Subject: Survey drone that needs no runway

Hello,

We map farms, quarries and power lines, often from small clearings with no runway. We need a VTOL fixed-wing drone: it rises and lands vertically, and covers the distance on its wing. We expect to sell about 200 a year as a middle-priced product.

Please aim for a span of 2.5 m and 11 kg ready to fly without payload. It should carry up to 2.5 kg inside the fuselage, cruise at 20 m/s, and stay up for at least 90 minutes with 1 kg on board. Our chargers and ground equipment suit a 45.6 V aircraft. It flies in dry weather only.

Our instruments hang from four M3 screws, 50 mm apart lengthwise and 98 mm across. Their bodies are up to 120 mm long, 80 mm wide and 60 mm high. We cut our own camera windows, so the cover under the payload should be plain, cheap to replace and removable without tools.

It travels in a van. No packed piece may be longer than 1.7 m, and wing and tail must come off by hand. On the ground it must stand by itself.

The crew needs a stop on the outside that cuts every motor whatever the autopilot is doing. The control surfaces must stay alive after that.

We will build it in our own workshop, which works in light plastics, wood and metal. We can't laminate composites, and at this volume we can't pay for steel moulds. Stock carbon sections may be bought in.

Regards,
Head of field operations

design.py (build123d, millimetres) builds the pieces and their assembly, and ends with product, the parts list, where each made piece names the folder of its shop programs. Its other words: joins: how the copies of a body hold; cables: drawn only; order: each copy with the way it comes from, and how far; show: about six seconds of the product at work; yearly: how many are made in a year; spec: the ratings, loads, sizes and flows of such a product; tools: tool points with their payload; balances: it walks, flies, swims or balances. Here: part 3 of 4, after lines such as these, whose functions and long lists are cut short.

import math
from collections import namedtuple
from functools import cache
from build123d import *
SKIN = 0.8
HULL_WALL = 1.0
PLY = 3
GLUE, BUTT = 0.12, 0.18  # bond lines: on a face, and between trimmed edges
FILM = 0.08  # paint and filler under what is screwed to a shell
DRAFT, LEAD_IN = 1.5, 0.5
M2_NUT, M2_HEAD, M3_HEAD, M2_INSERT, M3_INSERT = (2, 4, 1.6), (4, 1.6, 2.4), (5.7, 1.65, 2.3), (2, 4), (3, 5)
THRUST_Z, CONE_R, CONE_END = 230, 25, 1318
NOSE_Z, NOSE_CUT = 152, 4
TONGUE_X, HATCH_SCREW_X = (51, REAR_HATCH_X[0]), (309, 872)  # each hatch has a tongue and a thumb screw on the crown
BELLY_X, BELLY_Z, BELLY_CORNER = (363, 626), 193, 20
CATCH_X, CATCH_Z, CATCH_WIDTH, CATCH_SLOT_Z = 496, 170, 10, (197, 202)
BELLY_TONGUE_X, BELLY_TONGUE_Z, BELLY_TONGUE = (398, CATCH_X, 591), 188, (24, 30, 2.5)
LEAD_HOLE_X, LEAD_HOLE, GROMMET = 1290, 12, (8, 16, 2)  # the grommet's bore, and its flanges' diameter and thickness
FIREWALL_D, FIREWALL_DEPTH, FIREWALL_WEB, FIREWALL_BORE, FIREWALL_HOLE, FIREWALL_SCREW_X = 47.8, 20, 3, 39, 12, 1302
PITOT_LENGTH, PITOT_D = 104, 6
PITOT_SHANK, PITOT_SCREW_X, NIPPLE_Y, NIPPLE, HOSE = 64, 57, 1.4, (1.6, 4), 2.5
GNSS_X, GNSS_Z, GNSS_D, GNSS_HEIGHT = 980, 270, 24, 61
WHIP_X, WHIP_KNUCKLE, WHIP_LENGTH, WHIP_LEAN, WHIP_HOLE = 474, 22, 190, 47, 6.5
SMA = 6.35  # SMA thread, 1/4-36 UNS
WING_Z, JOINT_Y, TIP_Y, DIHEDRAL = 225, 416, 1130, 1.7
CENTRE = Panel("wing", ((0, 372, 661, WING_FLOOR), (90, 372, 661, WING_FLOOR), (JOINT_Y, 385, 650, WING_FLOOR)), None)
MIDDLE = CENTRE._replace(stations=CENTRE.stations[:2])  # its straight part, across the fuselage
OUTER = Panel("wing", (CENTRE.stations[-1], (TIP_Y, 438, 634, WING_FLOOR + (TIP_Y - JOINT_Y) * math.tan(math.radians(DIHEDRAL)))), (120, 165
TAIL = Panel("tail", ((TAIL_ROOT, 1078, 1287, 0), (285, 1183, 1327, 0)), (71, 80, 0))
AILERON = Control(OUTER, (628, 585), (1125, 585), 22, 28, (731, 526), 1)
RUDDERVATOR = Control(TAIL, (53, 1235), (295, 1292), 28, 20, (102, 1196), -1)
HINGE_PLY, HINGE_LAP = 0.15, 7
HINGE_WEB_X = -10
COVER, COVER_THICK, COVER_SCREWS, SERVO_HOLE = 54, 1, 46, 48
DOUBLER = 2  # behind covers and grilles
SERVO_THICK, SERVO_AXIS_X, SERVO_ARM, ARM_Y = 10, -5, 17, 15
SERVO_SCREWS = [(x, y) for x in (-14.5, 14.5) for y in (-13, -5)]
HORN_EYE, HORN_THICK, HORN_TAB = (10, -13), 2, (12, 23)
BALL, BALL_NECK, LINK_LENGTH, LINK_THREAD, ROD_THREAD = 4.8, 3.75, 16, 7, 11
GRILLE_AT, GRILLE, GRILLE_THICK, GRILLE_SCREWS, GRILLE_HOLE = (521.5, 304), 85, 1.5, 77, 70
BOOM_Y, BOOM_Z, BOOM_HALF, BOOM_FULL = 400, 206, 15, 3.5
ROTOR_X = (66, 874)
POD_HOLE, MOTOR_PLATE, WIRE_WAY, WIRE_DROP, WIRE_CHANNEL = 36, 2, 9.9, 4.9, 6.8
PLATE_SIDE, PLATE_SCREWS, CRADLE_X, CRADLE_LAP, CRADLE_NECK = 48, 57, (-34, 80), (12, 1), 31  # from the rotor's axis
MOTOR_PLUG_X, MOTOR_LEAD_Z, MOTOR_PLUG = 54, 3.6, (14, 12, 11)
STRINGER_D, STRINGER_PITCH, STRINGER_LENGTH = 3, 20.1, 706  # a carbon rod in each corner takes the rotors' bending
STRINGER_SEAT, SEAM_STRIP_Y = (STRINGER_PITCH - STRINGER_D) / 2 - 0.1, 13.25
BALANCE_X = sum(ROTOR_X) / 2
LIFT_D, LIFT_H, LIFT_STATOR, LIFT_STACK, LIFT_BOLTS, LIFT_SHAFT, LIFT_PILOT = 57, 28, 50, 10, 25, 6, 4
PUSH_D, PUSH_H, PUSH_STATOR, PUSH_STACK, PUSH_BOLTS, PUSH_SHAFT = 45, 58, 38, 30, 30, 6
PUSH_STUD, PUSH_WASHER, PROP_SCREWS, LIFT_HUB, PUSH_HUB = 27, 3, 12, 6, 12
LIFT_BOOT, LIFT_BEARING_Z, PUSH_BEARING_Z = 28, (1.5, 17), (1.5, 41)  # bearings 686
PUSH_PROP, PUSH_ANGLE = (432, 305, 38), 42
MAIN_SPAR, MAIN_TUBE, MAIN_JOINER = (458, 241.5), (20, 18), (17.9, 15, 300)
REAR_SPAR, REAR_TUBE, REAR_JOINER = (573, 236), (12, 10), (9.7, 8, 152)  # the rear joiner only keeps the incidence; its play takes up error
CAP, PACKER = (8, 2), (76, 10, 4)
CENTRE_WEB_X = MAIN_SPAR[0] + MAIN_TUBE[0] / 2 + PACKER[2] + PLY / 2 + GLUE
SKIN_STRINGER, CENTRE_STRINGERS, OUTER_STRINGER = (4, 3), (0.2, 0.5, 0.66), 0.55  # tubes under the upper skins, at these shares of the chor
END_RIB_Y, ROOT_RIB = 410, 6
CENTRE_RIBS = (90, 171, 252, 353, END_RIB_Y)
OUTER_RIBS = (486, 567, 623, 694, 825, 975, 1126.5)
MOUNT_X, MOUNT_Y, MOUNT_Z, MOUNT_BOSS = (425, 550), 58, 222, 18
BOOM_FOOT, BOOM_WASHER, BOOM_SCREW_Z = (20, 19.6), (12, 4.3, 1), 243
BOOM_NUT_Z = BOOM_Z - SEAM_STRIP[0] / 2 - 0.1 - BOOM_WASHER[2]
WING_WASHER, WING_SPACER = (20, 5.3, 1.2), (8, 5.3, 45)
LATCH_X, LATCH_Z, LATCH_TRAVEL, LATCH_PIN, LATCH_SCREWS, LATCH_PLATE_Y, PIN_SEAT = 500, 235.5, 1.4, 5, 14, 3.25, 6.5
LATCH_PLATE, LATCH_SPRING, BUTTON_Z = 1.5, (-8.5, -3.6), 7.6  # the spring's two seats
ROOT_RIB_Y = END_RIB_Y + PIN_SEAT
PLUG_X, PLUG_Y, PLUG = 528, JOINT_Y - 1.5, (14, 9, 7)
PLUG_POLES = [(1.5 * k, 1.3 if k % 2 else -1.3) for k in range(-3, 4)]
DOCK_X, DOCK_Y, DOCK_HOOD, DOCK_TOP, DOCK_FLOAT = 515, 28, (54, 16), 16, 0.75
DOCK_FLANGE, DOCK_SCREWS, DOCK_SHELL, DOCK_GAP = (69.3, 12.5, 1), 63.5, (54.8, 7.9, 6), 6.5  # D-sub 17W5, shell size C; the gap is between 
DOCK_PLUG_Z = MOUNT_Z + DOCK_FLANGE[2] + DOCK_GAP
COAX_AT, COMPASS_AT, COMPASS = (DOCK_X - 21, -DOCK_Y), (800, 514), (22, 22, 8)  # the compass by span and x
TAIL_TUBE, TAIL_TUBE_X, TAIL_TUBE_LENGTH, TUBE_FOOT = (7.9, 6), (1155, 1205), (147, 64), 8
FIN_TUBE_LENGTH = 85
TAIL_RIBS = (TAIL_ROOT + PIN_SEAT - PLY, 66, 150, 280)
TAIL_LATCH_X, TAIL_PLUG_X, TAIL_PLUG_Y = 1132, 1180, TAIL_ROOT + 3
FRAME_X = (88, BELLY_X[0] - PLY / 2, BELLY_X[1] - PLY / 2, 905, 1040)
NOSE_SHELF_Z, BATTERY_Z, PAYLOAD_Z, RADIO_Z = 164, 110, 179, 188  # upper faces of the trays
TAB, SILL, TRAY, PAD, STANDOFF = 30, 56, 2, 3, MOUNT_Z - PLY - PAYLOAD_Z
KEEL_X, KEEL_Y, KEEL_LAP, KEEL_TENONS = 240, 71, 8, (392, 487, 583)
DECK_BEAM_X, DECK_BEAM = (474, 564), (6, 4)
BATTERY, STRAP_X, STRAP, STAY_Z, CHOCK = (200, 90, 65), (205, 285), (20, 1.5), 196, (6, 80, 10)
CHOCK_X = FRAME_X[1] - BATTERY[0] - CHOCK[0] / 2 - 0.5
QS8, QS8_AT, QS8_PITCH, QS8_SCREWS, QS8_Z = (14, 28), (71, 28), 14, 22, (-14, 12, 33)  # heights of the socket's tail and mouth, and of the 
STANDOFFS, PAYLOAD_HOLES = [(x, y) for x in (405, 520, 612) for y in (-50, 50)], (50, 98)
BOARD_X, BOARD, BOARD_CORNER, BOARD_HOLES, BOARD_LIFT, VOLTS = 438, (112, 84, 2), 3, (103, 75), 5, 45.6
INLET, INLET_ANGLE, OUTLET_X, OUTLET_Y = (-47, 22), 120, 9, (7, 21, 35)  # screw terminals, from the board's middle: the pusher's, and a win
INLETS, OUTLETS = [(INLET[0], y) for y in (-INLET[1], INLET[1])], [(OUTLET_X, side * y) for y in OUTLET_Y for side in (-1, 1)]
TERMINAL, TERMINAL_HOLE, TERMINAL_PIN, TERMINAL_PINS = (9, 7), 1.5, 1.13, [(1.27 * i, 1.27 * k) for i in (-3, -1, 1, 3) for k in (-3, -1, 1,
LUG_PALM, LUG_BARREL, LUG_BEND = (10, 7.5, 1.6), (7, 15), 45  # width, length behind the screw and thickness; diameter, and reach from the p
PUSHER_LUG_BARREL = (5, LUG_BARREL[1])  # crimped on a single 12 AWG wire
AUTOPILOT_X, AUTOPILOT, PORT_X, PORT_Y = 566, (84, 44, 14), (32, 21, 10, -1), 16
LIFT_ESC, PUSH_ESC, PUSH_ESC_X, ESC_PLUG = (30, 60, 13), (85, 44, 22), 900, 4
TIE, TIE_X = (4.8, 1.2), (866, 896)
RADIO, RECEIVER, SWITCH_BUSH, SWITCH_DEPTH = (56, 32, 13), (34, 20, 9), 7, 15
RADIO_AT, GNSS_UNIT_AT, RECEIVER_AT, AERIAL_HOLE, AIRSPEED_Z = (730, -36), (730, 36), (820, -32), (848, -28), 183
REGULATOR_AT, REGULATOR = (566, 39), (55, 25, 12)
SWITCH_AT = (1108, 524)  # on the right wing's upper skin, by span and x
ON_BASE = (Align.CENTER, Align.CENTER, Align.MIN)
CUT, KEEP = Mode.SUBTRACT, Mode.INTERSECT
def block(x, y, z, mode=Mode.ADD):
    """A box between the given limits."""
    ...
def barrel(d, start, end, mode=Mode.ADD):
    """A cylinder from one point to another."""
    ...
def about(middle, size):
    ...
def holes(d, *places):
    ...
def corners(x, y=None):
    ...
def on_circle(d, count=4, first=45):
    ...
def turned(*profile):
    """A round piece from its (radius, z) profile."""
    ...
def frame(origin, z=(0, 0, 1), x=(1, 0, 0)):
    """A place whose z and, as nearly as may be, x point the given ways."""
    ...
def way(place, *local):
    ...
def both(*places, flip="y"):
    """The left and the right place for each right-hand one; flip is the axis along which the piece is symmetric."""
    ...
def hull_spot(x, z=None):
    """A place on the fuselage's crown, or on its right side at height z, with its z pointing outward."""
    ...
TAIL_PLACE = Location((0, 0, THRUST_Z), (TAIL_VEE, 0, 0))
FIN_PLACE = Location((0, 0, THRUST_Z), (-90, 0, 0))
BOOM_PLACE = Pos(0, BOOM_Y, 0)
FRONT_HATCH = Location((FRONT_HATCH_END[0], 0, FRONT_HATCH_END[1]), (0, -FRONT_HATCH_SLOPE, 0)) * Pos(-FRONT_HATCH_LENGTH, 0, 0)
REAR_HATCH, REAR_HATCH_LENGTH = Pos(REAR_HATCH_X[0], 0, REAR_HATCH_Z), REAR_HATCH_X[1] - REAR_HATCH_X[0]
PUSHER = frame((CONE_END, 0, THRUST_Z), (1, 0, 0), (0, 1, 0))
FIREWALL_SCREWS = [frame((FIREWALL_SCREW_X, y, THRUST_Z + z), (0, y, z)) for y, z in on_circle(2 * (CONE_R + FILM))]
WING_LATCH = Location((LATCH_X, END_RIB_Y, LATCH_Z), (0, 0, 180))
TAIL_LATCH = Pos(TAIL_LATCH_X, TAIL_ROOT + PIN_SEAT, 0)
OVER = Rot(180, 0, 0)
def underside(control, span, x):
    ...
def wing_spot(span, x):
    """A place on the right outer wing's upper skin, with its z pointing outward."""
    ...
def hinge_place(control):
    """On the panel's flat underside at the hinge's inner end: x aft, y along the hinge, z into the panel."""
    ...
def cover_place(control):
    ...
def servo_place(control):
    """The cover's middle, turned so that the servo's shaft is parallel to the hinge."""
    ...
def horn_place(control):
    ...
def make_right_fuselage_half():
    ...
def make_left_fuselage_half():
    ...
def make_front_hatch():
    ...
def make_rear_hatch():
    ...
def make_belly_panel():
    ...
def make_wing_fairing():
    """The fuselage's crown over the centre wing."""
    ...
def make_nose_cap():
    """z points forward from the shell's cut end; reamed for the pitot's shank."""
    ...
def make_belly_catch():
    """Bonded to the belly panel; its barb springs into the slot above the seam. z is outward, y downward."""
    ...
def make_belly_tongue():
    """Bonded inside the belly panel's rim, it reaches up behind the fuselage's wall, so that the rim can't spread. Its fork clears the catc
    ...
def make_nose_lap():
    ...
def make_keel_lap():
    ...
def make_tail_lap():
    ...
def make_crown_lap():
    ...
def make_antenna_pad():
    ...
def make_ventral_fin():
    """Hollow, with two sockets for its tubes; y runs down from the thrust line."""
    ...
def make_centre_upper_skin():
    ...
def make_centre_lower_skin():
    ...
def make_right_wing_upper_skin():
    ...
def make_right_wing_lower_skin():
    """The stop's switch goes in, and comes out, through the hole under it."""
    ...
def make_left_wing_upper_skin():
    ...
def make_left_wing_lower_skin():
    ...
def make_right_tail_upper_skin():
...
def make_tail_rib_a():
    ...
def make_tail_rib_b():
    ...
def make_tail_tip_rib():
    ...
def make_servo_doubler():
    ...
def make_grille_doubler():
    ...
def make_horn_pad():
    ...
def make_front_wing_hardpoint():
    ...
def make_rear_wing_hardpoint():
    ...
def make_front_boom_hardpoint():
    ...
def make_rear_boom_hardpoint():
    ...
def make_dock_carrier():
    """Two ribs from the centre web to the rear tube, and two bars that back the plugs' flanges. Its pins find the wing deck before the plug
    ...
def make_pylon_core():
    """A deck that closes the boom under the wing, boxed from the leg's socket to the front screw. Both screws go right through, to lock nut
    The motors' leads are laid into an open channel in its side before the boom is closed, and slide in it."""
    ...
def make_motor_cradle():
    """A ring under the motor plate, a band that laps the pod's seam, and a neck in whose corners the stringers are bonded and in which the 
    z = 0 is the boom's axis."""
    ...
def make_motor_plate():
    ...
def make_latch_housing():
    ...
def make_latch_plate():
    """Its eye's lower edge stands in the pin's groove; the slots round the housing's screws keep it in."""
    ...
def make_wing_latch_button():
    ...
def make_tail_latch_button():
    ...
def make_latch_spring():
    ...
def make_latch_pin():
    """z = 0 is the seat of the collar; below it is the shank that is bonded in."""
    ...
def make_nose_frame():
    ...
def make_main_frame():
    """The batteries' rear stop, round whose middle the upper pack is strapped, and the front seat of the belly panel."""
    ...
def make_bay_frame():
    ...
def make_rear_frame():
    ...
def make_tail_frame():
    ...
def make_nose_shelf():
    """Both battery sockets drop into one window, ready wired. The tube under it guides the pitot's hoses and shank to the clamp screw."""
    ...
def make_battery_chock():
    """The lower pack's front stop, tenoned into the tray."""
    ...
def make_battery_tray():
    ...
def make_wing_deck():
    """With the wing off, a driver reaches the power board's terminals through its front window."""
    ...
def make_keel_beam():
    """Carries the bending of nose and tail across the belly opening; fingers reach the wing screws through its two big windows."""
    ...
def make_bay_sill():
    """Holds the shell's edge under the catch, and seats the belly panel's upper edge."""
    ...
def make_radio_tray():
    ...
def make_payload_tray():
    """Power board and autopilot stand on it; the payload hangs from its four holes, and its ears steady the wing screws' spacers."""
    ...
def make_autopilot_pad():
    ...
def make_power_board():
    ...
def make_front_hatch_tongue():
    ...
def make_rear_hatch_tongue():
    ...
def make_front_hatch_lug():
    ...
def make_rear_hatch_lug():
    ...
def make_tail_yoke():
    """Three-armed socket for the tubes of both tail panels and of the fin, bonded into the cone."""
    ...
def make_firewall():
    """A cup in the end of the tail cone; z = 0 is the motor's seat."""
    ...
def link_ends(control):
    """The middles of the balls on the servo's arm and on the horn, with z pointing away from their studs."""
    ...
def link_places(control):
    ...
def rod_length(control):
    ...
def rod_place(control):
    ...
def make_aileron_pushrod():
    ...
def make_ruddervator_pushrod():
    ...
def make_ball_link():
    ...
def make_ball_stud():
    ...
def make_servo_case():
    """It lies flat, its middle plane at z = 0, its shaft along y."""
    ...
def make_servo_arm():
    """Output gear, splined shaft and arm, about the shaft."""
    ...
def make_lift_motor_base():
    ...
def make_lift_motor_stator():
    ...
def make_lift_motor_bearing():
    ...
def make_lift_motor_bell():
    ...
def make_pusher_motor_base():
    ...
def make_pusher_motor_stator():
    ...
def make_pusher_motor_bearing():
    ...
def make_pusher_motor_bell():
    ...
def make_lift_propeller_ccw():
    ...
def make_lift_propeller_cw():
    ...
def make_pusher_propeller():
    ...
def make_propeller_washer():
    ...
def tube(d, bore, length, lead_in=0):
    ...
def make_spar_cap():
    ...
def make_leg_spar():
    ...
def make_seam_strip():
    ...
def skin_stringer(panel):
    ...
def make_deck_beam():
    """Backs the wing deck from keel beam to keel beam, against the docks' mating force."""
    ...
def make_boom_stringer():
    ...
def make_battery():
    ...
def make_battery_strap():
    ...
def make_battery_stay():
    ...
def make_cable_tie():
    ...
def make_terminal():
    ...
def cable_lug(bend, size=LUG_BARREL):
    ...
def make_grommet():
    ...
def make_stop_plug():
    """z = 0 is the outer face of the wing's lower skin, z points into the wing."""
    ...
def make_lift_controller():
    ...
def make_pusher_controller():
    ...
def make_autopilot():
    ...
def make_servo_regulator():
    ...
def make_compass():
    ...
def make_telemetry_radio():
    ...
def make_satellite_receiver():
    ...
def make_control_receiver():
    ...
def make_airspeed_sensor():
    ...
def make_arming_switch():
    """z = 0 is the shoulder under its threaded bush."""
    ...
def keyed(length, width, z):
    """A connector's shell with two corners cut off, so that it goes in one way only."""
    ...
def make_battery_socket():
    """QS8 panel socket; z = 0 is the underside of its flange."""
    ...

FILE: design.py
def make_battery_plug():
    with BuildPart() as plug:
        add([keyed(QS8[0] - 2.2, QS8[1] - 2.2, (-2.5, QS8_Z[1])), keyed(*QS8, QS8_Z[1:])])
        for y in about(0, QS8_PITCH):
            barrel(7.98, (0, y, -3), (0, y, QS8_Z[1]), CUT)
    return plug.part


def motor_contacts(d, mode):
    for z, y in on_circle(5.6, 3, 0):
        barrel(d, (0, y, z - 0.7), (8, y, z - 0.7), mode)


def make_motor_socket():
    """Three poles, mating along x at x = 0."""
    with BuildPart() as socket:
        block((0, MOTOR_PLUG[0]), about(0, MOTOR_PLUG[1]), about(0, MOTOR_PLUG[2]))
        chamfer(socket.edges().filter_by(Axis.X).group_by(Axis.Z)[-1], 3)
        motor_contacts(3.48, CUT)
    return socket.part


def make_motor_plug():
    with BuildPart() as plug:
        block((-MOTOR_PLUG[0], 0), about(0, MOTOR_PLUG[1]), about(0, MOTOR_PLUG[2]))
        chamfer(plug.edges().filter_by(Axis.X).group_by(Axis.Z)[-1], 3)
        motor_contacts(3.5, Mode.ADD)
    return plug.part


def dock_contacts(z, mode):
    """Four power contacts, a coaxial one and twelve for signals."""
    for x, y, d in (*((x, 0, 3.6) for x in (-22, -15.2, -8.4, 15.2, 22)), *((1.3 * k - 3.8, 1.4 * (-1) ** k, 1) for k in range(12))):
        barrel(d, (x, y, z[0]), (x, y, z[1]), mode)


def dock_flange():
    with BuildSketch() as flange:
        RectangleRounded(*DOCK_FLANGE[:2], 1)
        holes(3.2, *((x, 0) for x in about(0, DOCK_SCREWS)))
    return flange.sketch


def make_dock_socket():
    """z = 0 is the underside of its flange, on the wing deck."""
    mouth = (DOCK_FLANGE[2], DOCK_FLANGE[2] + DOCK_SHELL[2])
    with BuildPart() as socket:
        extrude(dock_flange(), DOCK_FLANGE[2])
        block(*(about(0, size) for size in DOCK_HOOD), (-17, 0))
        add(keyed(*DOCK_SHELL[:2], mouth))
        chamfer(socket.edges().group_by(Axis.Z)[-1], 1)
        dock_contacts(mouth, CUT)
    return socket.part


def make_dock_plug():
    """z = 0 is the underside of its flange, whose back bears on the dock carrier."""
    length, width, depth = DOCK_SHELL
    with BuildPart() as plug:
        extrude(dock_flange(), DOCK_FLANGE[2])
        block(*(about(0, size) for size in DOCK_HOOD), (DOCK_FLANGE[2], DOCK_TOP))
        add(keyed(length + 1.2, width + 1.2, (-depth, 0)))
        add(keyed(length + 0.2, width + 0.2, (-depth, 0)), mode=CUT)
        dock_contacts((0.5 - depth, 0), Mode.ADD)
    return plug.part


def make_servo_socket():
    """Seven poles, mating along y at y = 0."""
    with BuildPart() as socket:
        block(about(0, PLUG[0]), (-PLUG[1], -0.1), about(0, PLUG[2]))
        for x, z in PLUG_POLES:
            barrel(1.6, (x, -5, z), (x, 0, z), CUT)
    return socket.part


def make_servo_plug():
    with BuildPart() as plug:
        block(about(0, PLUG[0]), (0, PLUG[1]), about(0, PLUG[2]))
        for x, z in PLUG_POLES:
            barrel(1.5, (x, -4.5, z), (x, 0, z))
    return plug.part


def make_pitot():
    """z points forward from the nose. Its hoses are fitted first, and go through the nose cap ahead of the plain shank."""
    r, shank, end = PITOT_D / 2, PITOT_D / 2 - 0.05, -PITOT_SHANK
    with BuildPart() as pitot:
        add(turned((0, end), (shank - LEAD_IN, end), (shank, end + LEAD_IN), (shank, 0), (r + 1, 0), (r + 1, 3), (r + 0.3, 5), (r + 0.3, 70), (2.3, 73),
                   (2.3, PITOT_LENGTH - 3), (1.2, PITOT_LENGTH), (0.8, PITOT_LENGTH), (0.8, end + 2), (0, end + 2)))
        for y in (-NIPPLE_Y, NIPPLE_Y):
            barrel(NIPPLE[0], (0, y, end - NIPPLE[1]), (0, y, end))
        barrel(0.8, (0, NIPPLE_Y, end - NIPPLE[1]), (0, NIPPLE_Y, end + 4), CUT)
        barrel(1, (0, 0, end + 3), (0, NIPPLE_Y + 0.6, end + 3), CUT)
    return pitot.part


def make_antenna_jack():
    """SMA bulkhead jack; z = 0 is the face of its flange."""
    return turned((0, -8), (2, -8), (2, -2), (4.6, -2), (4.6, 0), (SMA / 2, 0), (SMA / 2, 8), (0, 8))


def make_satellite_antenna():
    r = GNSS_D / 2
    with BuildPart() as antenna:
        add(turned((SMA / 2, 0), (r + 2, 0), (r + 2, 4), (r + 0.5, 10), (r - 0.5, GNSS_HEIGHT), (0, GNSS_HEIGHT), (0, 8), (SMA / 2, 8)))
        fillet(antenna.edges().sort_by(Axis.Z)[-1], 5)
    return antenna.part


def make_whip_antenna():
    with BuildPart() as whip:
        add(turned((SMA / 2, 0), (5.5, 0), (5.5, WHIP_KNUCKLE), (0, WHIP_KNUCKLE), (0, 8), (SMA / 2, 8)))
        barrel(13, (0, -6, WHIP_KNUCKLE), (0, 6, WHIP_KNUCKLE))
        with Locations(Location((0, 0, WHIP_KNUCKLE), (0, -WHIP_LEAN, 0))):
            add(turned((0, 0), (5, 0), (4.7, WHIP_LENGTH - 65), (3.2, WHIP_LENGTH - 50), (2.9, WHIP_LENGTH - 1), (2, WHIP_LENGTH), (0, WHIP_LENGTH)))
    return whip.part


# Standard parts

def screw(d, length, head, height, crown, tip=0.3):
    """crown: the diameter of the head's flat top; a long tip is a tapping screw's point."""
    r, edge = d / 2, min((head - crown) / 2, 0.75 * height)
    with BuildPart() as bolt:
        add(turned((0, -length), (max(r - tip, 0.2), -length), (r, tip - length), (r, 0), (head / 2, 0), (head / 2, height - edge),
                   (head / 2 - 0.15 * (head - crown), height - 0.35 * edge), (crown / 2, height), (0, height)))
        with BuildSketch(Plane.XY.offset(height)):
            RegularPolygon(0.38 * d, 6)
        extrude(amount=-0.55 * height, mode=CUT)
    return bolt.part


def thumb_screw(d, length, head, height, disc):
    with BuildPart() as bolt:
        for size, z in ((d, -length), (2 * d, 0), (head, height - disc)):
            barrel(size, (0, 0, z), (0, 0, height))
        with Locations((0, 0, height)), PolarLocations(head / 2, 24):
            Box(0.6, 0.6, 2 * d, rotation=(0, 0, 45), mode=CUT)
    return bolt.part


def hexagon(d, flats, height, collar=0):
    with BuildPart() as nut:
        with BuildSketch():
            RegularPolygon(flats / 2, 6, major_radius=False)
        extrude(amount=height)
        if collar:
            with Locations((0, 0, height)):
                Cone(0.47 * flats, 0.4 * flats, collar, align=ON_BASE)
        Cylinder(d / 2, height + collar, align=ON_BASE, mode=CUT)
    return nut.part


def insert(d, length):
    return turned((d / 2, 0), (d / 2 + 0.5, 0), (d / 2 + 0.5, -length), (d / 2, -length))


# Where the copies go. Of each pair the left one comes first, and the wing's come before the tail's

DATUM = Location()
TO_Y, UPRIGHT = Rot(-90, 0, 0), Rot(90, 0, 0)
CONTROLS = ((DATUM, AILERON), (TAIL_PLACE, RUDDERVATOR))
HINGES, COVERS, SERVOS, HORNS, RODS = ([base * place(c) for base, c in CONTROLS] for place in (hinge_place, cover_place, servo_place, horn_place, rod_place))
BALLS, LINKS = ([base * p for base, c in CONTROLS for p in places(c)] for places in (link_ends, link_places))
LATCHES = [WING_LATCH, TAIL_PLACE * TAIL_LATCH]
PLUGS = [Pos(PLUG_X, PLUG_Y, LATCH_Z), TAIL_PLACE * Pos(TAIL_PLUG_X, TAIL_PLUG_Y, 0)]
ROTORS = [Location((x, BOOM_Y, BOOM_Z + MOTOR_PLATE / 2), (0, 0, turn)) for x, turn in zip(ROTOR_X, (0, 180))]
CRADLES = [p * Pos(0, 0, -MOTOR_PLATE / 2) for p in ROTORS]
LIFT_PROPS = both(*(p * Pos(0, 0, LIFT_H) for p in ROTORS))
GRILLE_PLACE = Pos(*GRILLE_AT, WING_Z - FILM)
DOUBLER_SEAT = FILM + SKIN + 0.03
BOARD_PLACE = Pos(BOARD_X, 0, PAYLOAD_Z + BOARD_LIFT)
AUTOPILOT_PLACE = Pos(AUTOPILOT_X, 0, PAYLOAD_Z + PAD)
QS8_PLACE, DOCK_PLACE = Pos(*QS8_AT, NOSE_SHELF_Z), Pos(DOCK_X, DOCK_Y, MOUNT_Z)
INLET_LUGS = [BOARD_PLACE * Location((x, y, BOARD[2] + TERMINAL[1]), (0, 0, math.copysign(INLET_ANGLE, y))) for x, y in INLETS]
OUTLET_LUGS = [BOARD_PLACE * Pos(x, y, BOARD[2] + TERMINAL[1]) for x, y in OUTLETS]
NOSE = frame((0, 0, NOSE_Z), (-1, 0, 0), (0, 0, 1))
SWITCH, STOP_SEAT = wing_spot(*SWITCH_AT), frame(underside(AILERON, *SWITCH_AT), way(HINGES[0], 0, 0, 1))
BATTERY_X = FRAME_X[1] - BATTERY[0] / 2
WING_SEATS = [Pos(x, MOUNT_Y, MOUNT_Z - PLY) * OVER for x in MOUNT_X]
COMPASS_PLACE = both(frame(underside(AILERON, *COMPASS_AT), way(HINGES[0], 0, 0, 1)) * Pos(0, 0, SKIN + 0.03), flip="x")[0]
AIRSPEED_PLACE = frame((FRAME_X[0], 0, AIRSPEED_Z), (-1, 0, 0), (0, 0, 1))


def copies(part, places):
    return [p * part for p in places]


def on(places, *offsets):
    return [p * q for p in places for q in offsets]


def spots(points, z, turn=DATUM):
    return [Pos(x, y, z) * turn for x, y in points]


def bulkhead(x):
    return frame((x + PLY / 2, 0, 0), (1, 0, 0), (0, 1, 0))


if __name__ == "__main__":
    tail, boom, ailerons, ruddervators = both(TAIL_PLACE), both(BOOM_PLACE), both(HINGES[0]), both(HINGES[1])
    on_edge = frame((HINGE_WEB_X, 0, 0), (1, 0, 0), (0, 1, 0))
    cover_screws = [*on(COVERS, *spots(corners(COVER_SCREWS), -COVER_THICK, OVER)), *on([GRILLE_PLACE], *spots(corners(GRILLE_SCREWS), -GRILLE_THICK, OVER))]
    cover_inserts = on([*on(COVERS, *spots(corners(COVER_SCREWS), 0)), *on([GRILLE_PLACE], *spots(corners(GRILLE_SCREWS), 0))], Pos(0, 0, DOUBLER_SEAT + DOUBLER + M2_INSERT[1]))
    socket_holes, dock_holes = (on([place], *(Pos(x, 0, 0) for x in about(0, pitch))) for place, pitch in ((QS8_PLACE, QS8_SCREWS), (DOCK_PLACE, DOCK_SCREWS)))
    tail_tube = lambda k: both(TAIL_PLACE * Pos(TAIL_TUBE_X[k], TUBE_FOOT, 0) * TO_Y)
    joiner = lambda at, size: both(Pos(at[0], JOINT_Y - size[2] / 2, at[1]) * TO_Y)
    spar_length, centre_web = 2 * (END_RIB_Y + PLY + 1), bulkhead(CENTRE_WEB_X - PLY / 2)
    bays = [(a + PLY + b) / 2 for a, b in zip(CENTRE_RIBS, CENTRE_RIBS[1:-1])]
    centre_noses, wing_noses = both(nose_place(CENTRE)), both(nose_place(OUTER))
    assembly = Compound(children=[
        DATUM * make_right_fuselage_half(),  # Right fuselage half-1
        DATUM * make_left_fuselage_half(),  # Left fuselage half-1
        DATUM * make_nose_lap(),  # Nose lap-1
        DATUM * make_keel_lap(),  # Keel lap-1
        DATUM * make_tail_lap(),  # Tail lap-1
        DATUM * make_crown_lap(),  # Crown lap-1
        FRONT_HATCH * make_front_hatch(),  # Front hatch-1
        REAR_HATCH * make_rear_hatch(),  # Rear hatch-1
        hull_spot(TONGUE_X[0]) * make_front_hatch_tongue(),  # Front hatch tongue-1
        hull_spot(TONGUE_X[1]) * make_rear_hatch_tongue(),  # Rear hatch tongue-1
        hull_spot(HATCH_SCREW_X[0]) * make_front_hatch_lug(),  # Front hatch lug-1
        hull_spot(HATCH_SCREW_X[1]) * make_rear_hatch_lug(),  # Rear hatch lug-1
        *copies(insert(*M3_INSERT), on(map(hull_spot, HATCH_SCREW_X), Pos(0, 0, -1.3))),  # Hatch insert
        *copies(thumb_screw(3, 6, 12, 2.5, 2.5), on(map(hull_spot, HATCH_SCREW_X), Pos(0, 0, FILM))),  # Hatch screw
        DATUM * make_belly_panel(),  # Belly panel-1
        *copies(make_belly_catch(), both(hull_spot(CATCH_X, CATCH_Z), flip="x")),  # Belly catch

        *copies(make_belly_tongue(), both(*(hull_spot(x, BELLY_TONGUE_Z) for x in BELLY_TONGUE_X), flip="x")),  # Belly tongue
        NOSE * Pos(0, 0, -NOSE_CUT) * make_nose_cap(),  # Nose cap-1
        NOSE * make_pitot(),  # Pitot-1
        Pos(PITOT_SCREW_X, 0, NOSE_SHELF_Z) * insert(*M3_INSERT),  # Pitot insert-1
        Pos(PITOT_SCREW_X, 0, NOSE_Z + PITOT_D / 2 - 0.05 + 10) * screw(3, 10, *M3_HEAD),  # Pitot screw-1
        bulkhead(FRAME_X[0]) * make_nose_frame(),  # Nose frame-1
        bulkhead(FRAME_X[1]) * make_main_frame(),  # Main frame-1
        bulkhead(FRAME_X[2]) * make_bay_frame(),  # Bay frame-1
        bulkhead(FRAME_X[3]) * make_rear_frame(),  # Rear frame-1
        bulkhead(FRAME_X[4]) * make_tail_frame(),  # Tail frame-1
        DATUM * make_nose_shelf(),  # Nose shelf-1
        Pos(0, 0, BATTERY_Z - PLY / 2) * make_battery_tray(),  # Battery tray-1
        frame((CHOCK_X, 0, BATTERY_Z), (1, 0, 0), (0, 1, 0)) * make_battery_chock(),  # Battery chock-1
        Pos(0, 0, MOUNT_Z - PLY / 2) * make_wing_deck(),  # Wing deck-1
        *copies(make_deck_beam(), [Pos(x, 0, MOUNT_Z - PLY - DECK_BEAM[0] / 2) * UPRIGHT for x in DECK_BEAM_X]),  # Deck beam
        *copies(make_keel_beam(), both(Pos(0, KEEL_Y, 0) * UPRIGHT, flip="z")),  # Keel beam
        *copies(make_bay_sill(), both(Pos(0, 0, BELLY_Z), flip="z")),  # Bay sill
        Pos(0, 0, RADIO_Z - PLY / 2) * make_radio_tray(),  # Radio tray-1
        Pos(0, 0, PAYLOAD_Z - TRAY / 2) * make_payload_tray(),  # Payload tray-1
        *copies(hexagon(3, 5.5, STANDOFF), spots(STANDOFFS, PAYLOAD_Z)),  # Standoff
        *copies(screw(3, 8, *M3_HEAD), [*spots(STANDOFFS, MOUNT_Z), *spots(STANDOFFS, PAYLOAD_Z - TRAY, OVER)]),  # Standoff screw
        DATUM * make_tail_yoke(),  # Tail yoke-1
        FIN_PLACE * make_ventral_fin(),  # Ventral fin-1
        *copies(tube(*TAIL_TUBE, FIN_TUBE_LENGTH, 0.4), [FIN_PLACE * Pos(x, TUBE_FOOT, 0) * TO_Y for x in TAIL_TUBE_X]),  # Fin tube
        tail[0] * make_left_tail_stub(),  # Left tail stub-1
        tail[1] * make_right_tail_stub(),  # Right tail stub-1
        DATUM * make_antenna_pad(),  # Antenna pad-1
        *copies(make_antenna_jack(), [Pos(GNSS_X, 0, GNSS_Z - 2), hull_spot(WHIP_X) * Pos(0, 0, -HULL_WALL - 0.2)]),  # Antenna jack
        Pos(GNSS_X, 0, GNSS_Z) * make_satellite_antenna(),  # Satellite antenna-1
        hull_spot(WHIP_X) * make_whip_antenna(),  # Whip antenna-1

        *copies(make_battery(), [Pos(BATTERY_X, 0, BATTERY_Z + k * BATTERY[2]) for k in range(2)]),  # Battery
        *copies(make_battery_strap(), [Pos(x, 0, BATTERY_Z - PLY) for x in STRAP_X]),  # Battery strap
        frame((FRAME_X[1] + PLY, 0, STAY_Z), (-1, 0, 0), (0, 0, 1)) * make_battery_stay(),  # Battery stay-1
        *copies(make_battery_socket(), both(QS8_PLACE)),  # Battery socket
        *copies(make_battery_plug(), both(QS8_PLACE)),  # Battery plug
        BOARD_PLACE * make_power_board(),  # Power board-1
        *copies(make_terminal(), on([BOARD_PLACE], *spots(INLETS + OUTLETS, BOARD[2]))),  # Terminal
        *copies(cable_lug(0), INLET_LUGS),  # Inlet lug
        *copies(cable_lug(LUG_BEND, PUSHER_LUG_BARREL), OUTLET_LUGS[:2]),  # Pusher lug
        *copies(cable_lug(LUG_BEND), OUTLET_LUGS[2:]),  # Outlet lug
        *copies(screw(5, 6, 9.5, 2.75, 3.8), on(INLET_LUGS + OUTLET_LUGS, Pos(0, 0, LUG_PALM[2]))),  # Terminal screw
        Pos(*REGULATOR_AT, PAYLOAD_Z) * make_servo_regulator(),  # Servo regulator-1
        *copies(tube(6, 3.2, BOARD_LIFT), on([BOARD_PLACE], *spots(corners(*BOARD_HOLES), -BOARD_LIFT))),  # Board spacer
        *copies(screw(3, 14, *M3_HEAD), on([BOARD_PLACE], *spots(corners(*BOARD_HOLES), BOARD[2]))),  # Board screw
        *copies(hexagon(3, 5.5, 2.4, 1.6), on([BOARD_PLACE], *spots(corners(*BOARD_HOLES), -BOARD_LIFT - TRAY, OVER))),  # Board nut
        AUTOPILOT_PLACE * Pos(0, 0, -PAD / 2) * make_autopilot_pad(),  # Autopilot pad-1
        AUTOPILOT_PLACE * make_autopilot(),  # Autopilot-1
        Pos(*RADIO_AT, RADIO_Z) * make_telemetry_radio(),  # Telemetry radio-1
        Pos(*GNSS_UNIT_AT, RADIO_Z) * make_satellite_receiver(),  # Satellite receiver-1
        Pos(*RECEIVER_AT, RADIO_Z) * make_control_receiver(),  # Control receiver-1
        SWITCH * Pos(0, 0, -SKIN - 0.2) * make_arming_switch(),  # Arming switch-1
        SWITCH * hexagon(SWITCH_BUSH, 10, 2),  # Switch nut-1
        STOP_SEAT * make_stop_plug(),  # Stop plug-1
        AIRSPEED_PLACE * make_airspeed_sensor(),  # Airspeed sensor-1
        Pos(PUSH_ESC_X, 0, RADIO_Z) * make_pusher_controller(),  # Pusher controller-1
        *copies(make_cable_tie(), [Pos(x, 0, RADIO_Z - PLY) for x in TIE_X]),  # Cable tie
        *copies(make_dock_socket(), both(DOCK_PLACE)),  # Dock socket
        DATUM * make_dock_carrier(),  # Dock carrier-1
        *copies(make_dock_plug(), both(Pos(DOCK_X, DOCK_Y, DOCK_PLUG_Z))),  # Dock plug
        *copies(screw(3, 6, *M3_HEAD), both(*on(dock_holes, Pos(0, 0, DOCK_PLUG_Z - MOUNT_Z) * OVER))),  # Plug screw
        *copies(insert(*M3_INSERT), both(*on(dock_holes, Pos(0, 0, DOCK_PLUG_Z + DOCK_FLANGE[2] - MOUNT_Z) * OVER))),  # Plug insert
        *copies(screw(2, 6, *M2_HEAD), both(*on(socket_holes, Pos(0, 0, 2)))),  # Socket screw
        *copies(insert(*M2_INSERT), both(*socket_holes)),  # Socket insert
        *copies(screw(3, 10, *M3_HEAD), both(*on(dock_holes, Pos(0, 0, DOCK_FLANGE[2])))),  # Dock screw
        *copies(hexagon(3, 5.5, 2.4, 1.6), both(*on(dock_holes, Pos(0, 0, -PLY) * OVER))),  # Dock nut

        FIN_PLACE * Pos(LEAD_HOLE_X, CONE_R - HULL_WALL / 2, 0) * TO_Y * make_grommet(),  # Grommet-1
        PUSHER * make_firewall(),  # Firewall-1
        *copies(screw(3, 6, *M3_HEAD), FIREWALL_SCREWS),  # Firewall screw
        PUSHER * make_pusher_motor_base(),  # Pusher motor base-1
        PUSHER * make_pusher_motor_stator(),  # Pusher motor stator-1
        *copies(make_pusher_motor_bearing(), [PUSHER * Pos(0, 0, z) for z in PUSH_BEARING_Z]),  # Pusher motor bearing
        PUSHER * make_pusher_motor_bell(),  # Pusher motor bell-1
        *copies(screw(4, 8, 7, 4, 6.3), on([PUSHER], *spots(on_circle(PUSH_BOLTS), -FIREWALL_WEB, OVER))),  # Pusher motor screw
        PUSHER * Location((0, 0, PUSH_H), (0, 0, -PUSH_ANGLE)) * make_pusher_propeller(),  # Pusher propeller-1
        PUSHER * Pos(0, 0, PUSH_H + PUSH_HUB) * make_propeller_washer(),  # Propeller washer-1
        PUSHER * Pos(0, 0, PUSH_H + PUSH_HUB + PUSH_WASHER) * hexagon(PUSH_SHAFT, 10, 5.2, 1.8),  # Propeller nut-1

        DATUM * make_centre_upper_skin(),  # Centre upper skin-1
        DATUM * make_centre_lower_skin(),  # Centre lower skin-1
        DATUM * make_wing_fairing(),  # Wing fairing-1
        Pos(MAIN_SPAR[0], -spar_length / 2, MAIN_SPAR[1]) * TO_Y * tube(*MAIN_TUBE, spar_length),  # Main spar-1
        Pos(REAR_SPAR[0], -spar_length / 2, REAR_SPAR[1]) * TO_Y * tube(*REAR_TUBE, spar_length),  # Rear spar-1
        centre_web * make_centre_web(),  # Centre web-1
        centre_web * make_centre_upper_cap(),  # Centre upper cap-1
        centre_web * make_centre_lower_cap(),  # Centre lower cap-1
        *copies(make_spar_packer(), both(*(centre_web * Pos(y, MAIN_SPAR[1], -(PLY + PACKER[2]) / 2 - 0.1) for y in bays), flip="x")),  # Spar packer
        *copies(skin_stringer(CENTRE), both(*(stringer_place(CENTRE, share) for share in CENTRE_STRINGERS))),  # Centre stringer
        nose_place(MIDDLE) * make_middle_nose_strip(),  # Middle nose strip-1
        centre_noses[0] * make_left_centre_nose_strip(),  # Left centre nose strip-1
        centre_noses[1] * make_right_centre_nose_strip(),  # Right centre nose strip-1
        *copies(make_centre_rib_a(), both(rib_place(CENTRE_RIBS[0]), flip="z")),  # Centre rib A
        *copies(make_centre_rib_b(), both(rib_place(CENTRE_RIBS[1]), flip="z")),  # Centre rib B
        *copies(make_inner_bay_rib(), both(rib_place(CENTRE_RIBS[2]), flip="z")),  # Inner bay rib
        *copies(make_outer_bay_rib(), both(rib_place(CENTRE_RIBS[3]), flip="z")),  # Outer bay rib
        *copies(make_end_rib(), both(rib_place(END_RIB_Y), flip="z")),  # End rib
        *copies(make_front_wing_hardpoint(), both(Pos(0, MOUNT_Y, 0))),  # Front wing hardpoint
        *copies(make_rear_wing_hardpoint(), both(Pos(0, MOUNT_Y, 0))),  # Rear wing hardpoint
        *copies(make_front_boom_hardpoint(), boom),  # Front boom hardpoint
        *copies(make_rear_boom_hardpoint(), boom),  # Rear boom hardpoint
        *copies(insert(5, 8), both(*(Pos(x, MOUNT_Y, MOUNT_Z) * OVER for x in MOUNT_X))),  # Wing insert
        *copies(tube(*WING_WASHER), both(*WING_SEATS)),  # Wing washer
        *copies(tube(*WING_SPACER), both(*on(WING_SEATS, Pos(0, 0, WING_WASHER[2])))),  # Wing spacer
        *copies(thumb_screw(5, 60, 20, 12, 8), both(*on(WING_SEATS, Pos(0, 0, WING_WASHER[2] + WING_SPACER[2])))),  # Wing screw
        *copies(make_grille(), both(GRILLE_PLACE * Pos(0, 0, -GRILLE_THICK / 2))),  # Grille
        *copies(make_grille_doubler(), both(GRILLE_PLACE * Pos(0, 0, DOUBLER_SEAT))),  # Grille doubler
        *copies(make_lift_controller(), both(*(GRILLE_PLACE * Pos(x, 0, 0) for x in about(0, LIFT_ESC[0] + 3)))),  # Lift controller

        *copies(make_boom_upper_half(), boom),  # Boom upper half
        *copies(make_boom_lower_half(), boom),  # Boom lower half
        *copies(make_pylon_core(), boom),  # Pylon core
        *copies(make_boom_stringer(), both(*(frame((BALANCE_X, BOOM_Y + y, BOOM_Z + z), (1, 0, 0), (0, 1, 0)) for z, y in corners(STRINGER_PITCH)))),  # Boom stringer
        *copies(make_seam_strip(), both(*(frame((ROTOR_X[0] + CRADLE_X[1] + GLUE, y, BOOM_Z), (1, 0, 0), (0, 0, 1)) for y in about(BOOM_Y, 2 * SEAM_STRIP_Y)))),  # Seam strip
        boom[0] * make_left_leg(),  # Left leg-1
        boom[1] * make_right_leg(),  # Right leg-1
        *copies(make_leg_spar(), both(BOOM_PLACE * leg_spar_place())),  # Leg spar
        *copies(tube(*BOOM_WASHER), both(*(Pos(x, BOOM_Y, z) for z in (BOOM_NUT_Z, BOOM_SCREW_Z - BOOM_WASHER[2]) for x in MOUNT_X))),  # Boom washer
        *copies(hexagon(4, 7, 3.2, 1.8), both(*(Pos(x, BOOM_Y, BOOM_NUT_Z) * OVER for x in MOUNT_X))),  # Boom nut
        *copies(screw(4, 50, 7, 4, 6.3), both(*(Pos(x, BOOM_Y, BOOM_SCREW_Z) for x in MOUNT_X))),  # Boom screw
        *copies(make_motor_cradle(), both(*CRADLES)),  # Motor cradle
        *copies(insert(*M3_INSERT), both(*on(ROTORS, *spots(on_circle(PLATE_SCREWS), -MOTOR_PLATE)))),  # Cradle insert
        *copies(make_motor_plate(), both(*CRADLES)),  # Motor plate
        *copies(screw(3, 8, *M3_HEAD), both(*on(ROTORS, *spots(on_circle(PLATE_SCREWS), 0)))),  # Plate screw
        *copies(make_motor_plug(), both(*on(CRADLES, Pos(MOTOR_PLUG_X, 0, MOTOR_LEAD_Z)))),  # Motor plug
        *copies(make_motor_socket(), both(*on(CRADLES, Pos(MOTOR_PLUG_X, 0, MOTOR_LEAD_Z)))),  # Motor socket
        *copies(make_lift_motor_base(), both(*ROTORS)),  # Lift motor base
        *copies(make_lift_motor_stator(), both(*ROTORS)),  # Lift motor stator
        *copies(make_lift_motor_bearing(), both(*on(ROTORS, *(Pos(0, 0, z) for z in LIFT_BEARING_Z)))),  # Lift motor bearing
        *copies(make_lift_motor_bell(), both(*ROTORS)),  # Lift motor bell
        *copies(screw(3, 6, *M3_HEAD), both(*on(ROTORS, *spots(on_circle(LIFT_BOLTS), -MOTOR_PLATE, OVER)))),  # Lift motor screw
        *copies(make_lift_propeller_cw(), LIFT_PROPS[::3]),  # Lift propeller cw
        *copies(make_lift_propeller_ccw(), LIFT_PROPS[1:3]),  # Lift propeller ccw
        *copies(screw(3, 10, *M3_HEAD), both(*on(ROTORS, *(Pos(0, y, LIFT_H + LIFT_HUB) for y in about(0, PROP_SCREWS))))),  # Propeller screw

        DATUM * make_left_wing_upper_skin(),  # Left wing upper skin-1
        DATUM * make_left_wing_lower_skin(),  # Left wing lower skin-1
        DATUM * make_right_wing_upper_skin(),  # Right wing upper skin-1
        DATUM * make_right_wing_lower_skin(),  # Right wing lower skin-1
        *copies(make_root_rib(), both(rib_place(ROOT_RIB_Y, ROOT_RIB), flip="z")),  # Root rib
        *copies(make_wing_rib_a(), both(rib_place(OUTER_RIBS[0]), flip="z")),  # Wing rib A
        *copies(make_wing_rib_b(), both(rib_place(OUTER_RIBS[1]), flip="z")),  # Wing rib B
        *copies(make_wing_rib_c(), both(rib_place(OUTER_RIBS[2]), flip="z")),  # Wing rib C
        *copies(make_wing_rib_d(), both(rib_place(OUTER_RIBS[3]), flip="z")),  # Wing rib D
        *copies(make_wing_rib_e(), both(rib_place(OUTER_RIBS[4]), flip="z")),  # Wing rib E
        *copies(make_wing_rib_f(), both(rib_place(OUTER_RIBS[5]), flip="z")),  # Wing rib F
        *copies(make_tip_rib(), both(rib_place(OUTER_RIBS[6]), flip="z")),  # Tip rib
        *copies(make_spar_web(), both(spar_web_place(), flip="z")),  # Spar web
        *copies(make_spar_cap(), both(spar_cap_place(-1), spar_cap_place(1))),  # Spar cap
        DATUM * make_left_joiner_box(),  # Left joiner box-1
        DATUM * make_right_joiner_box(),  # Right joiner box-1
        *copies(skin_stringer(OUTER), both(stringer_place(OUTER, OUTER_STRINGER))),  # Wing stringer
        wing_noses[0] * make_left_wing_nose_strip(),  # Left wing nose strip-1
        wing_noses[1] * make_right_wing_nose_strip(),  # Right wing nose strip-1
        COMPASS_PLACE * make_compass(),  # Compass-1
        *copies(make_aileron_web(), both(HINGES[0] * on_edge, flip="z")),  # Aileron web
        *copies(tube(*MAIN_JOINER, 0.8), joiner(MAIN_SPAR, MAIN_JOINER)),  # Main joiner
        *copies(tube(*REAR_JOINER, 0.5), joiner(REAR_SPAR, REAR_JOINER)),  # Rear joiner
        ailerons[0] * make_left_aileron(),  # Left aileron-1
        ailerons[1] * make_right_aileron(),  # Right aileron-1
        *copies(make_aileron_skin(), both(HINGES[0] * Pos(0, 0, SKIN / 2), flip="z")),  # Aileron skin
        *copies(make_aileron_hinge(), both(HINGES[0] * Pos(0, 0, SKIN + HINGE_PLY / 2), flip="z")),  # Aileron hinge

        tail[0] * make_left_tail_upper_skin(),  # Left tail upper skin-1
        tail[0] * make_left_tail_lower_skin(),  # Left tail lower skin-1
        tail[1] * make_right_tail_upper_skin(),  # Right tail upper skin-1
        tail[1] * make_right_tail_lower_skin(),  # Right tail lower skin-1
        *copies(make_tail_root_rib(), both(TAIL_PLACE * rib_place(TAIL_RIBS[0]), flip="z")),  # Tail root rib
        *copies(make_tail_rib_a(), both(TAIL_PLACE * rib_place(TAIL_RIBS[1]), flip="z")),  # Tail rib A
        *copies(make_tail_rib_b(), both(TAIL_PLACE * rib_place(TAIL_RIBS[2]), flip="z")),  # Tail rib B
        *copies(make_tail_tip_rib(), both(TAIL_PLACE * rib_place(TAIL_RIBS[3]), flip="z")),  # Tail tip rib
        *copies(make_tail_nose_strip(), both(TAIL_PLACE * nose_place(TAIL), flip="x")),  # Tail nose strip
        *copies(make_ruddervator_web(), both(HINGES[1] * on_edge, flip="z")),  # Ruddervator web
        *copies(tube(*TAIL_TUBE, TAIL_TUBE_LENGTH[0], 0.4), tail_tube(0)),  # Tail spar
        *copies(tube(*TAIL_TUBE, TAIL_TUBE_LENGTH[1], 0.4), tail_tube(1)),  # Tail joiner
        ruddervators[0] * make_left_ruddervator(),  # Left ruddervator-1
        ruddervators[1] * make_right_ruddervator(),  # Right ruddervator-1
        *copies(make_ruddervator_skin(), both(HINGES[1] * Pos(0, 0, SKIN / 2), flip="z")),  # Ruddervator skin
        *copies(make_ruddervator_hinge(), both(HINGES[1] * Pos(0, 0, SKIN + HINGE_PLY / 2), flip="z")),  # Ruddervator hinge

        *copies(make_aileron_servo_cover(), both(COVERS[0] * Pos(0, 0, -COVER_THICK / 2), flip="z")),  # Aileron servo cover
        *copies(make_ruddervator_servo_cover(), both(COVERS[1] * Pos(0, 0, -COVER_THICK / 2), flip="z")),  # Ruddervator servo cover
        *copies(make_servo_doubler(), both(*on(COVERS, Pos(0, 0, DOUBLER_SEAT)))),  # Servo doubler
        *copies(screw(2, 8, *M2_HEAD), both(*cover_screws)),  # Cover screw
        *copies(insert(*M2_INSERT), both(*cover_inserts)),  # Cover insert
        *copies(make_servo_case(), both(*on(SERVOS, Pos(0, 0, SERVO_THICK / 2)), flip="z")),  # Servo case
        *copies(make_servo_arm(), both(*on(SERVOS, Pos(SERVO_AXIS_X, 0, SERVO_THICK / 2)), flip="x")),  # Servo arm
        *copies(screw(2, 6, *M2_HEAD), both(*on(SERVOS, *spots(SERVO_SCREWS, -COVER_THICK, OVER)))),  # Servo screw
        *copies(make_horn(), both(*on(HORNS, UPRIGHT), flip="z")),  # Horn
        *copies(make_horn_pad(), both(*on(HORNS, Pos(0, 0, SKIN + HORN_THICK / 2)))),  # Horn pad
        *copies(make_aileron_pushrod(), both(RODS[0])),  # Aileron pushrod
        *copies(make_ruddervator_pushrod(), both(RODS[1])),  # Ruddervator pushrod
        *copies(make_ball_link(), both(*LINKS)),  # Ball link
        *copies(hexagon(*M2_NUT), both(*on(LINKS, Location((LINK_LENGTH, 0, 0), (0, 90, 0))))),  # Rod nut
        *copies(make_ball_stud(), both(*BALLS)),  # Ball stud
        *copies(hexagon(*M2_NUT), both(*on(BALLS, Pos(0, 0, -BALL_NECK - HORN_THICK) * OVER))),  # Ball nut

        *copies(make_latch_housing(), both(*LATCHES, flip="x")),  # Latch housing
        *copies(make_latch_plate(), both(*on(LATCHES, Pos(0, LATCH_PLATE_Y, 0) * UPRIGHT), flip="z")),  # Latch plate
        *copies(make_latch_spring(), both(*on(LATCHES, Pos(0, LATCH_PLATE_Y, LATCH_SPRING[0])))),  # Latch spring
        *copies(make_wing_latch_button(), both(LATCHES[0] * Pos(0, LATCH_PLATE_Y, BUTTON_Z))),  # Wing latch button
        *copies(make_tail_latch_button(), both(LATCHES[1] * Pos(0, LATCH_PLATE_Y, BUTTON_Z))),  # Tail latch button
        *copies(make_latch_pin(), both(*on(LATCHES, Pos(0, -PIN_SEAT, 0) * TO_Y))),  # Latch pin
        *copies(screw(2.2, 13, 4.2, 1.8, 2.8, 1.7), both(*on(LATCHES, *(Pos(x, -PLY, 1) * UPRIGHT for x in about(0, LATCH_SCREWS))))),  # Latch screw
        *copies(make_servo_socket(), both(*PLUGS, flip="x")),  # Servo socket
        *copies(make_servo_plug(), both(*PLUGS, flip="x")),  # Servo plug
    ])


# Pieces

def made(material, finish, *names, **more):
    return {n: {"folder": n.lower().replace(" ", "_"), "material": material, "finish": finish, **more} for n in names}


def unit(name, material, finish, grams, *threads):
    return {"bought": name, "material": material, "finish": finish, "grams": grams, **({"threads": list(threads)} if threads else {})}


def thread(d, z0, z1, at=(0, 0), male=False):
    pitch = {2: 0.4, 3: 0.5, 4: 0.7, 5: 0.8, 6: 1, 7: 0.75, SMA: 0.706}[d]
    return {"male": male, "d": d, "pitch": pitch, "from": [*at, z0], "to": [*at, z1]}


def carbon(what, grams):
    return unit(f"carbon fibre {what}", "carbon fibre", "black plastic", grams)


def handed(*names):
    return [f"{side} {n}" for n in names for side in ("Left", "Right")]


def rod_threads(control):
    return [thread(2, 0, ROD_THREAD, male=True), thread(2, rod_length(control), rod_length(control) - ROD_THREAD, male=True)]


WHITE, BLACK = "white paint", "black plastic"
LIFT_MOTOR = "brushless outrunner motor 5010, 260 KV, 12 cells, 40 A, shaft 6"
PUSH_MOTOR = "brushless outrunner motor 3830, 230 KV, 12 cells, 50 A, long shaft 6"
SERVO = "digital wing servo 10 mm, metal gears 300:1, 6 V, 0.9 N m"
BALL_JOINT = "ball link M2, ball 4.8, with stud"
CENTRE_WING_RIBS = ("Centre rib A", "Centre rib B", "Inner bay rib", "Outer bay rib")
WING_RIBS = (*(f"Wing rib {letter}" for letter in "ABCDEF"), "Tip rib")
TAIL_PANEL_RIBS = ("Tail rib A", "Tail rib B", "Tail tip rib")
LAPS = ("Nose lap", "Keel lap", "Tail lap", "Crown lap")
PIECES = {
    **made("PC", WHITE, *handed("fuselage half", "wing upper skin", "wing lower skin", "tail upper skin", "tail lower skin", "aileron", "ruddervator"),
           "Front hatch", "Rear hatch", "Belly panel", "Wing fairing", "Centre upper skin", "Centre lower skin", "Boom upper half", "Boom lower half",
           "Aileron skin", "Ruddervator skin"),
    **made("PC", "white plastic", *handed("centre nose strip", "wing nose strip"), "Middle nose strip", "Tail nose strip", *LAPS),
    **made("PA12", WHITE, *handed("leg", "tail stub"), "Ventral fin", "Antenna pad"),
    **made("PA12", BLACK, "Belly catch", "Front hatch tongue", "Rear hatch tongue", "Front hatch lug", "Rear hatch lug", "Tail yoke", "Front wing hardpoint",
           "Rear wing hardpoint", "Front boom hardpoint", "Rear boom hardpoint", "Pylon core", "Latch housing", "Wing latch button", "Tail latch button",
           "Belly tongue", "Nose shelf", "Dock carrier", "Motor cradle", "Servo doubler", "Grille doubler", *handed("joiner box")),
    **made("plywood", "plywood", "Nose frame", "Main frame", "Bay frame", "Rear frame", "Tail frame", "Battery tray", "Battery chock", "Wing deck", "Keel beam", "Bay sill", "Radio tray",
           *CENTRE_WING_RIBS, "End rib", "Centre web", "Spar packer", "Root rib", *WING_RIBS, "Spar web", "Aileron web",
           "Tail root rib", *TAIL_PANEL_RIBS, "Ruddervator web", "Horn pad"),
    **made("phenolic laminate", BLACK, "Aileron servo cover", "Ruddervator servo cover", "Horn", "Payload tray"),
    **made("aluminium 6061-T6", "black anodised", "Grille", "Motor plate"),
    **made("aluminium 6061-T6", "black anodised", "Firewall", threads=[
        {**thread(3, 0, 0), "from": [x, y, FIREWALL_SCREW_X - CONE_END], "to": [u, v, FIREWALL_SCREW_X - CONE_END]}
        for (x, y), (u, v) in zip(on_circle(2 * (CONE_R - HULL_WALL)), on_circle(FIREWALL_BORE))]),
    **made("aluminium 6061-T6", WHITE, "Nose cap"),
    **made("stainless steel 303", "stainless steel", "Latch pin"),
    **made("stainless steel 304", "stainless steel", "Latch plate", "Latch spring"),
    **made("stainless steel 304", "stainless steel", "Aileron pushrod", threads=rod_threads(AILERON)),
    **made("stainless steel 304", "stainless steel", "Ruddervator pushrod", threads=rod_threads(RUDDERVATOR)),
    **made("fabric", "#4a4020 fabric", "Aileron hinge", "Ruddervator hinge"),
    **made("foam", "dark grey foam", "Autopilot pad"),
    **made("FR4", "green", "Power board"),
    "Lift motor base": unit(LIFT_MOTOR, "aluminium 7075", "black anodised", 27, *(thread(3, 0, 4.5, p) for p in on_circle(LIFT_BOLTS))),

    "Lift motor stator": unit(LIFT_MOTOR, "copper on silicon steel", "copper", 98),
    "Lift motor bearing": unit(LIFT_MOTOR, "steel", "steel", 3),
    "Lift motor bell": unit(LIFT_MOTOR, "aluminium and steel", "black anodised", 69, *(thread(3, LIFT_H, LIFT_H - 5, (0, y)) for y in about(0, PROP_SCREWS))),
    "Pusher motor base": unit(PUSH_MOTOR, "aluminium 7075", "black anodised", 38, *(thread(4, 0, 5.5, p) for p in on_circle(PUSH_BOLTS))),
    "Pusher motor stator": unit(PUSH_MOTOR, "copper on silicon steel", "copper", 175),
    "Pusher motor bearing": unit(PUSH_MOTOR, "steel", "steel", 3),
    "Pusher motor bell": unit(PUSH_MOTOR, "aluminium and steel", "black anodised", 125, thread(PUSH_SHAFT, PUSH_H + PUSH_STUD, PUSH_H + PUSH_HUB, male=True)),
    "Lift propeller cw": carbon("propeller 16 x 5.4 inch, clockwise", 28),
    "Lift propeller ccw": carbon("propeller 16 x 5.4 inch, anticlockwise", 28),
    "Pusher propeller": carbon("propeller 17 x 12 inch", 42),
    "Propeller washer": unit("cone washer for a propeller, 6 x 20", "aluminium", "black anodised", 1.6),
    "Main spar": carbon("tube 20 x 18 x 828", 77),
    "Rear spar": carbon("tube 12 x 10 x 828", 44),
    "Main joiner": carbon("tube 17.9 x 15 x 300, ground", 35),
    "Rear joiner": carbon("tube 9.7 x 8 x 152, ground", 5.6),
    "Tail spar": carbon("tube 7.9 x 6 x 147, ground", 4.7),
    "Tail joiner": carbon("tube 7.9 x 6 x 64, ground", 2),
    "Fin tube": carbon("tube 7.9 x 6 x 85, ground", 2.7),
    "Spar cap": carbon("strip 8 x 2 x 704, pultruded", 17.4),
    "Centre upper cap": carbon("strip 8 x 2 x 820, pultruded, upper", 20.3),
    "Centre lower cap": carbon("strip 8 x 2 x 820, pultruded, lower", 20.3),
    "Centre stringer": carbon("tube 4 x 3 x 266, pultruded", 2.3),
    "Wing stringer": carbon("tube 4 x 3 x 555, pultruded", 4.7),
    "Seam strip": carbon("strip 10 x 0.5 x 648, pultruded", 5),
    "Leg spar": carbon("bar 10 x 6 x 180, pultruded", 16.7),
    "Deck beam": carbon("square tube 6 x 6 x 139, wall 1, pultruded", 4.3),
    "Boom stringer": carbon("rod 3 x 706, pultruded", 7.8),
    "Servo case": unit(SERVO, "aluminium", "dark grey paint", 21, *(thread(2, -SERVO_THICK / 2, SERVO_THICK / 2, p) for p in SERVO_SCREWS)),
    "Servo arm": unit(SERVO, "steel", BLACK, 3),
    "Ball link": unit(BALL_JOINT, "PA6", BLACK, 0.3, {**thread(2, 0, 0), "from": [LINK_LENGTH, 0, 0], "to": [LINK_LENGTH - LINK_THREAD - 2, 0, 0]}),
    "Ball stud": unit(BALL_JOINT, "stainless steel", "stainless steel", 0.7, thread(2, -BALL_NECK, -BALL_NECK - 4.5, male=True)),
    "Battery": unit("lithium polymer battery pack, 6 cells, 22.8 V, 25 Ah, 10 C, with a slow 175 A, 70 V fuse built in ahead of its plus lead", "lithium polymer", "#2c4a78 plastic", 2610),
    "Terminal": unit("press-fit screw terminal M5, 16 pins, 180 A steady", "tinned brass", "nickel", 4.4, thread(5, TERMINAL[1], 1)),
    "Inlet lug": unit("tubular cable lug 10 mm2, M5, straight", "tinned copper", "nickel", 3.5),
    "Outlet lug": unit("tubular cable lug 10 mm2, M5, angled 45 degrees", "tinned copper", "nickel", 3.5),
    "Pusher lug": unit("tubular cable lug 4 mm2, M5, angled 45 degrees", "tinned copper", "nickel", 2.5),
    "Servo regulator": unit("servo regulator, 14 cells to 6 V, 10 A steady and 25 A peak, plug-in leads", "aluminium", "black anodised", 35),
    "Compass": unit("three-axis magnetometer, CAN, 5 V 0.2 W", "ABS", BLACK, 5),
    "Grommet": {**unit("rubber grommet for a 12 mm hole, 12 x 8, 1 mm panel", "rubber", "black rubber", 0.9), "flexible": True},
    "Stop plug": {**unit("blind rubber grommet for a 20 mm hole, 0.8 mm panel", "rubber", "black rubber", 1.9), "flexible": True},
    "Battery strap": unit("hook-and-loop strap 20 x 500, with buckle", "fabric", "#b02820 fabric", 9),
    "Battery stay": unit("hook-and-loop strap 20 x 700, with buckle", "fabric", "#b02820 fabric", 12),
    "Cable tie": unit("cable tie 4.8 x 200", "PA6", BLACK, 1),
    "Battery socket": unit("QS8 panel socket, 150 A steady and 300 A peak", "PA6 and brass", BLACK, 22),
    "Battery plug": unit("QS8-S anti-spark plug, 150 A steady and 300 A peak", "PA6 and brass", BLACK, 20),
    "Motor socket": unit("MT60 cable socket, 3 poles, 60 A peak", "PA6 and brass", "yellow plastic", 4),
    "Motor plug": unit("MT60 cable plug, 3 poles, 60 A peak", "PA6 and brass", "yellow plastic", 4),
    "Dock socket": unit("blind-mate D-sub socket 17W5 on floating bushes, 4 x 40 A, 1 coaxial and 12 x 5 A, with angled hood", "PBT and brass", BLACK, 28),
    "Dock plug": unit("blind-mate D-sub plug 17W5, 4 x 40 A, 1 coaxial and 12 x 5 A, with angled hood", "PBT and brass", BLACK, 26),
    "Servo socket": unit("blind-mate socket, 7 poles, 5 A", "PBT and brass", "green plastic", 1.5),
    "Servo plug": unit("blind-mate plug, 7 poles, 5 A", "PBT and brass", "green plastic", 1.5),
    "Lift controller": unit("brushless speed controller 60 A, 12 cells, opto-coupled, finned case, plug-in leads", "aluminium", "black anodised", 58),
    "Pusher controller": unit("brushless speed controller 115 A, 14 cells, opto-coupled, finned case, plug-in leads", "aluminium", "black anodised", 150),
    "Autopilot": unit("autopilot with inertial sensors, barometer and 10 A servo rail, 5 V 3 W", "aluminium", "#d8681c paint", 60),
    "Telemetry radio": unit("telemetry radio modem 900 MHz, 5 V 3 W", "aluminium", "grey anodised", 32),
    "Satellite receiver": unit("RTK satellite receiver, 5 V 1 W", "aluminium", "black anodised", 30),
    "Control receiver": unit("radio control receiver 2.4 GHz, 5 V 0.5 W", "ABS", BLACK, 8),
    "Airspeed sensor": unit("differential pressure sensor, I2C, 5 V", "ABS", BLACK, 5),
    "Arming switch": unit("latching push button switch 24 V, bush M7 x 0.75", "brass and PA6", "red plastic", 3, thread(SWITCH_BUSH, 0, 7, male=True)),
    "Switch nut": unit("panel nut M7 x 0.75", "brass", "nickel", 0.8, thread(SWITCH_BUSH, 0, 2)),
    "Pitot": unit("pitot-static tube 104 mm, with plain shank 5.9 x 64", "aluminium", "aluminium", 12),
    "Antenna jack": unit("SMA bulkhead jack", "brass", "gold", 3, thread(SMA, 0, 8, male=True)),
    "Satellite antenna": unit("helical satellite antenna, SMA", "ABS", BLACK, 20, thread(SMA, 0, 8)),
    "Whip antenna": unit("whip antenna 900 MHz with knuckle, SMA", "TPE", BLACK, 22, thread(SMA, 0, 8)),
    "Standoff": unit("hexagon standoff M3 x 40, female-female, aluminium", "aluminium", "aluminium", 2.2, thread(3, 0, 8), thread(3, STANDOFF, STANDOFF - 8)),
    "Board spacer": unit("round spacer M3 x 5, plain, outside 6", "PA6", "white plastic", 0.1),
    "Hatch screw": unit("knurled thumb screw M3 x 6, low, head 12 x 2.5", "stainless steel 303", "stainless steel", 2.4, thread(3, 0, -6, male=True)),
    "Wing washer": unit("large or penny washer M5, 20 x 1.2, zinc steel", "mild steel", "zinc steel", 2.75),
    "Wing spacer": unit("round spacer M5 x 45, plain, outside 8", "aluminium", "aluminium", 3.4),
    "Wing screw": unit("knurled thumb screw M5 x 60, plastic head 20 x 12", "steel and PA6", BLACK, 11.5, thread(5, 0, -60, male=True)),
    "Boom washer": unit("large or penny washer M4, 12 x 1, zinc steel", "mild steel", "zinc steel", 0.8),
    # Screws that go into tapped holes, inserts or plain nuts have a nylon locking patch, as liquid thread locker cracks PC
    **{name: {"bought": size} for name, size in {
        **{f"{use} insert": "INSERT M3x5" for use in ("Hatch", "Pitot", "Plug", "Cradle")}, "Cover insert": "INSERT M2x4", "Socket insert": "INSERT M2x4", "Wing insert": "INSERT M5x8",
        "Standoff screw": "ISO7380 M3x8", "Board screw": "ISO7380 M3x14", "Firewall screw": "ISO7380 M3x6", "Lift motor screw": "ISO7380 M3x6", "Plate screw": "ISO7380 M3x8",
        "Propeller screw": "ISO7380 M3x10", "Pitot screw": "ISO7380 M3x10", "Dock screw": "ISO7380 M3x10", "Plug screw": "ISO7380 M3x6", "Terminal screw": "ISO7380 M5x6",
        "Pusher motor screw": "ISO4762 M4x8", "Boom screw": "ISO4762 M4x50", "Servo screw": "ISO7045 M2x6", "Cover screw": "ISO7045 M2x8", "Socket screw": "ISO7045 M2x6",
        "Latch screw": "TAPPING 2.2x13", "Board nut": "ISO10511 M3", "Dock nut": "ISO10511 M3", "Boom nut": "ISO10511 M4", "Propeller nut": "ISO7040 M6",
        "Ball nut": "ISO4032 M2", "Rod nut": "ISO4032 M2"}.items()},
}
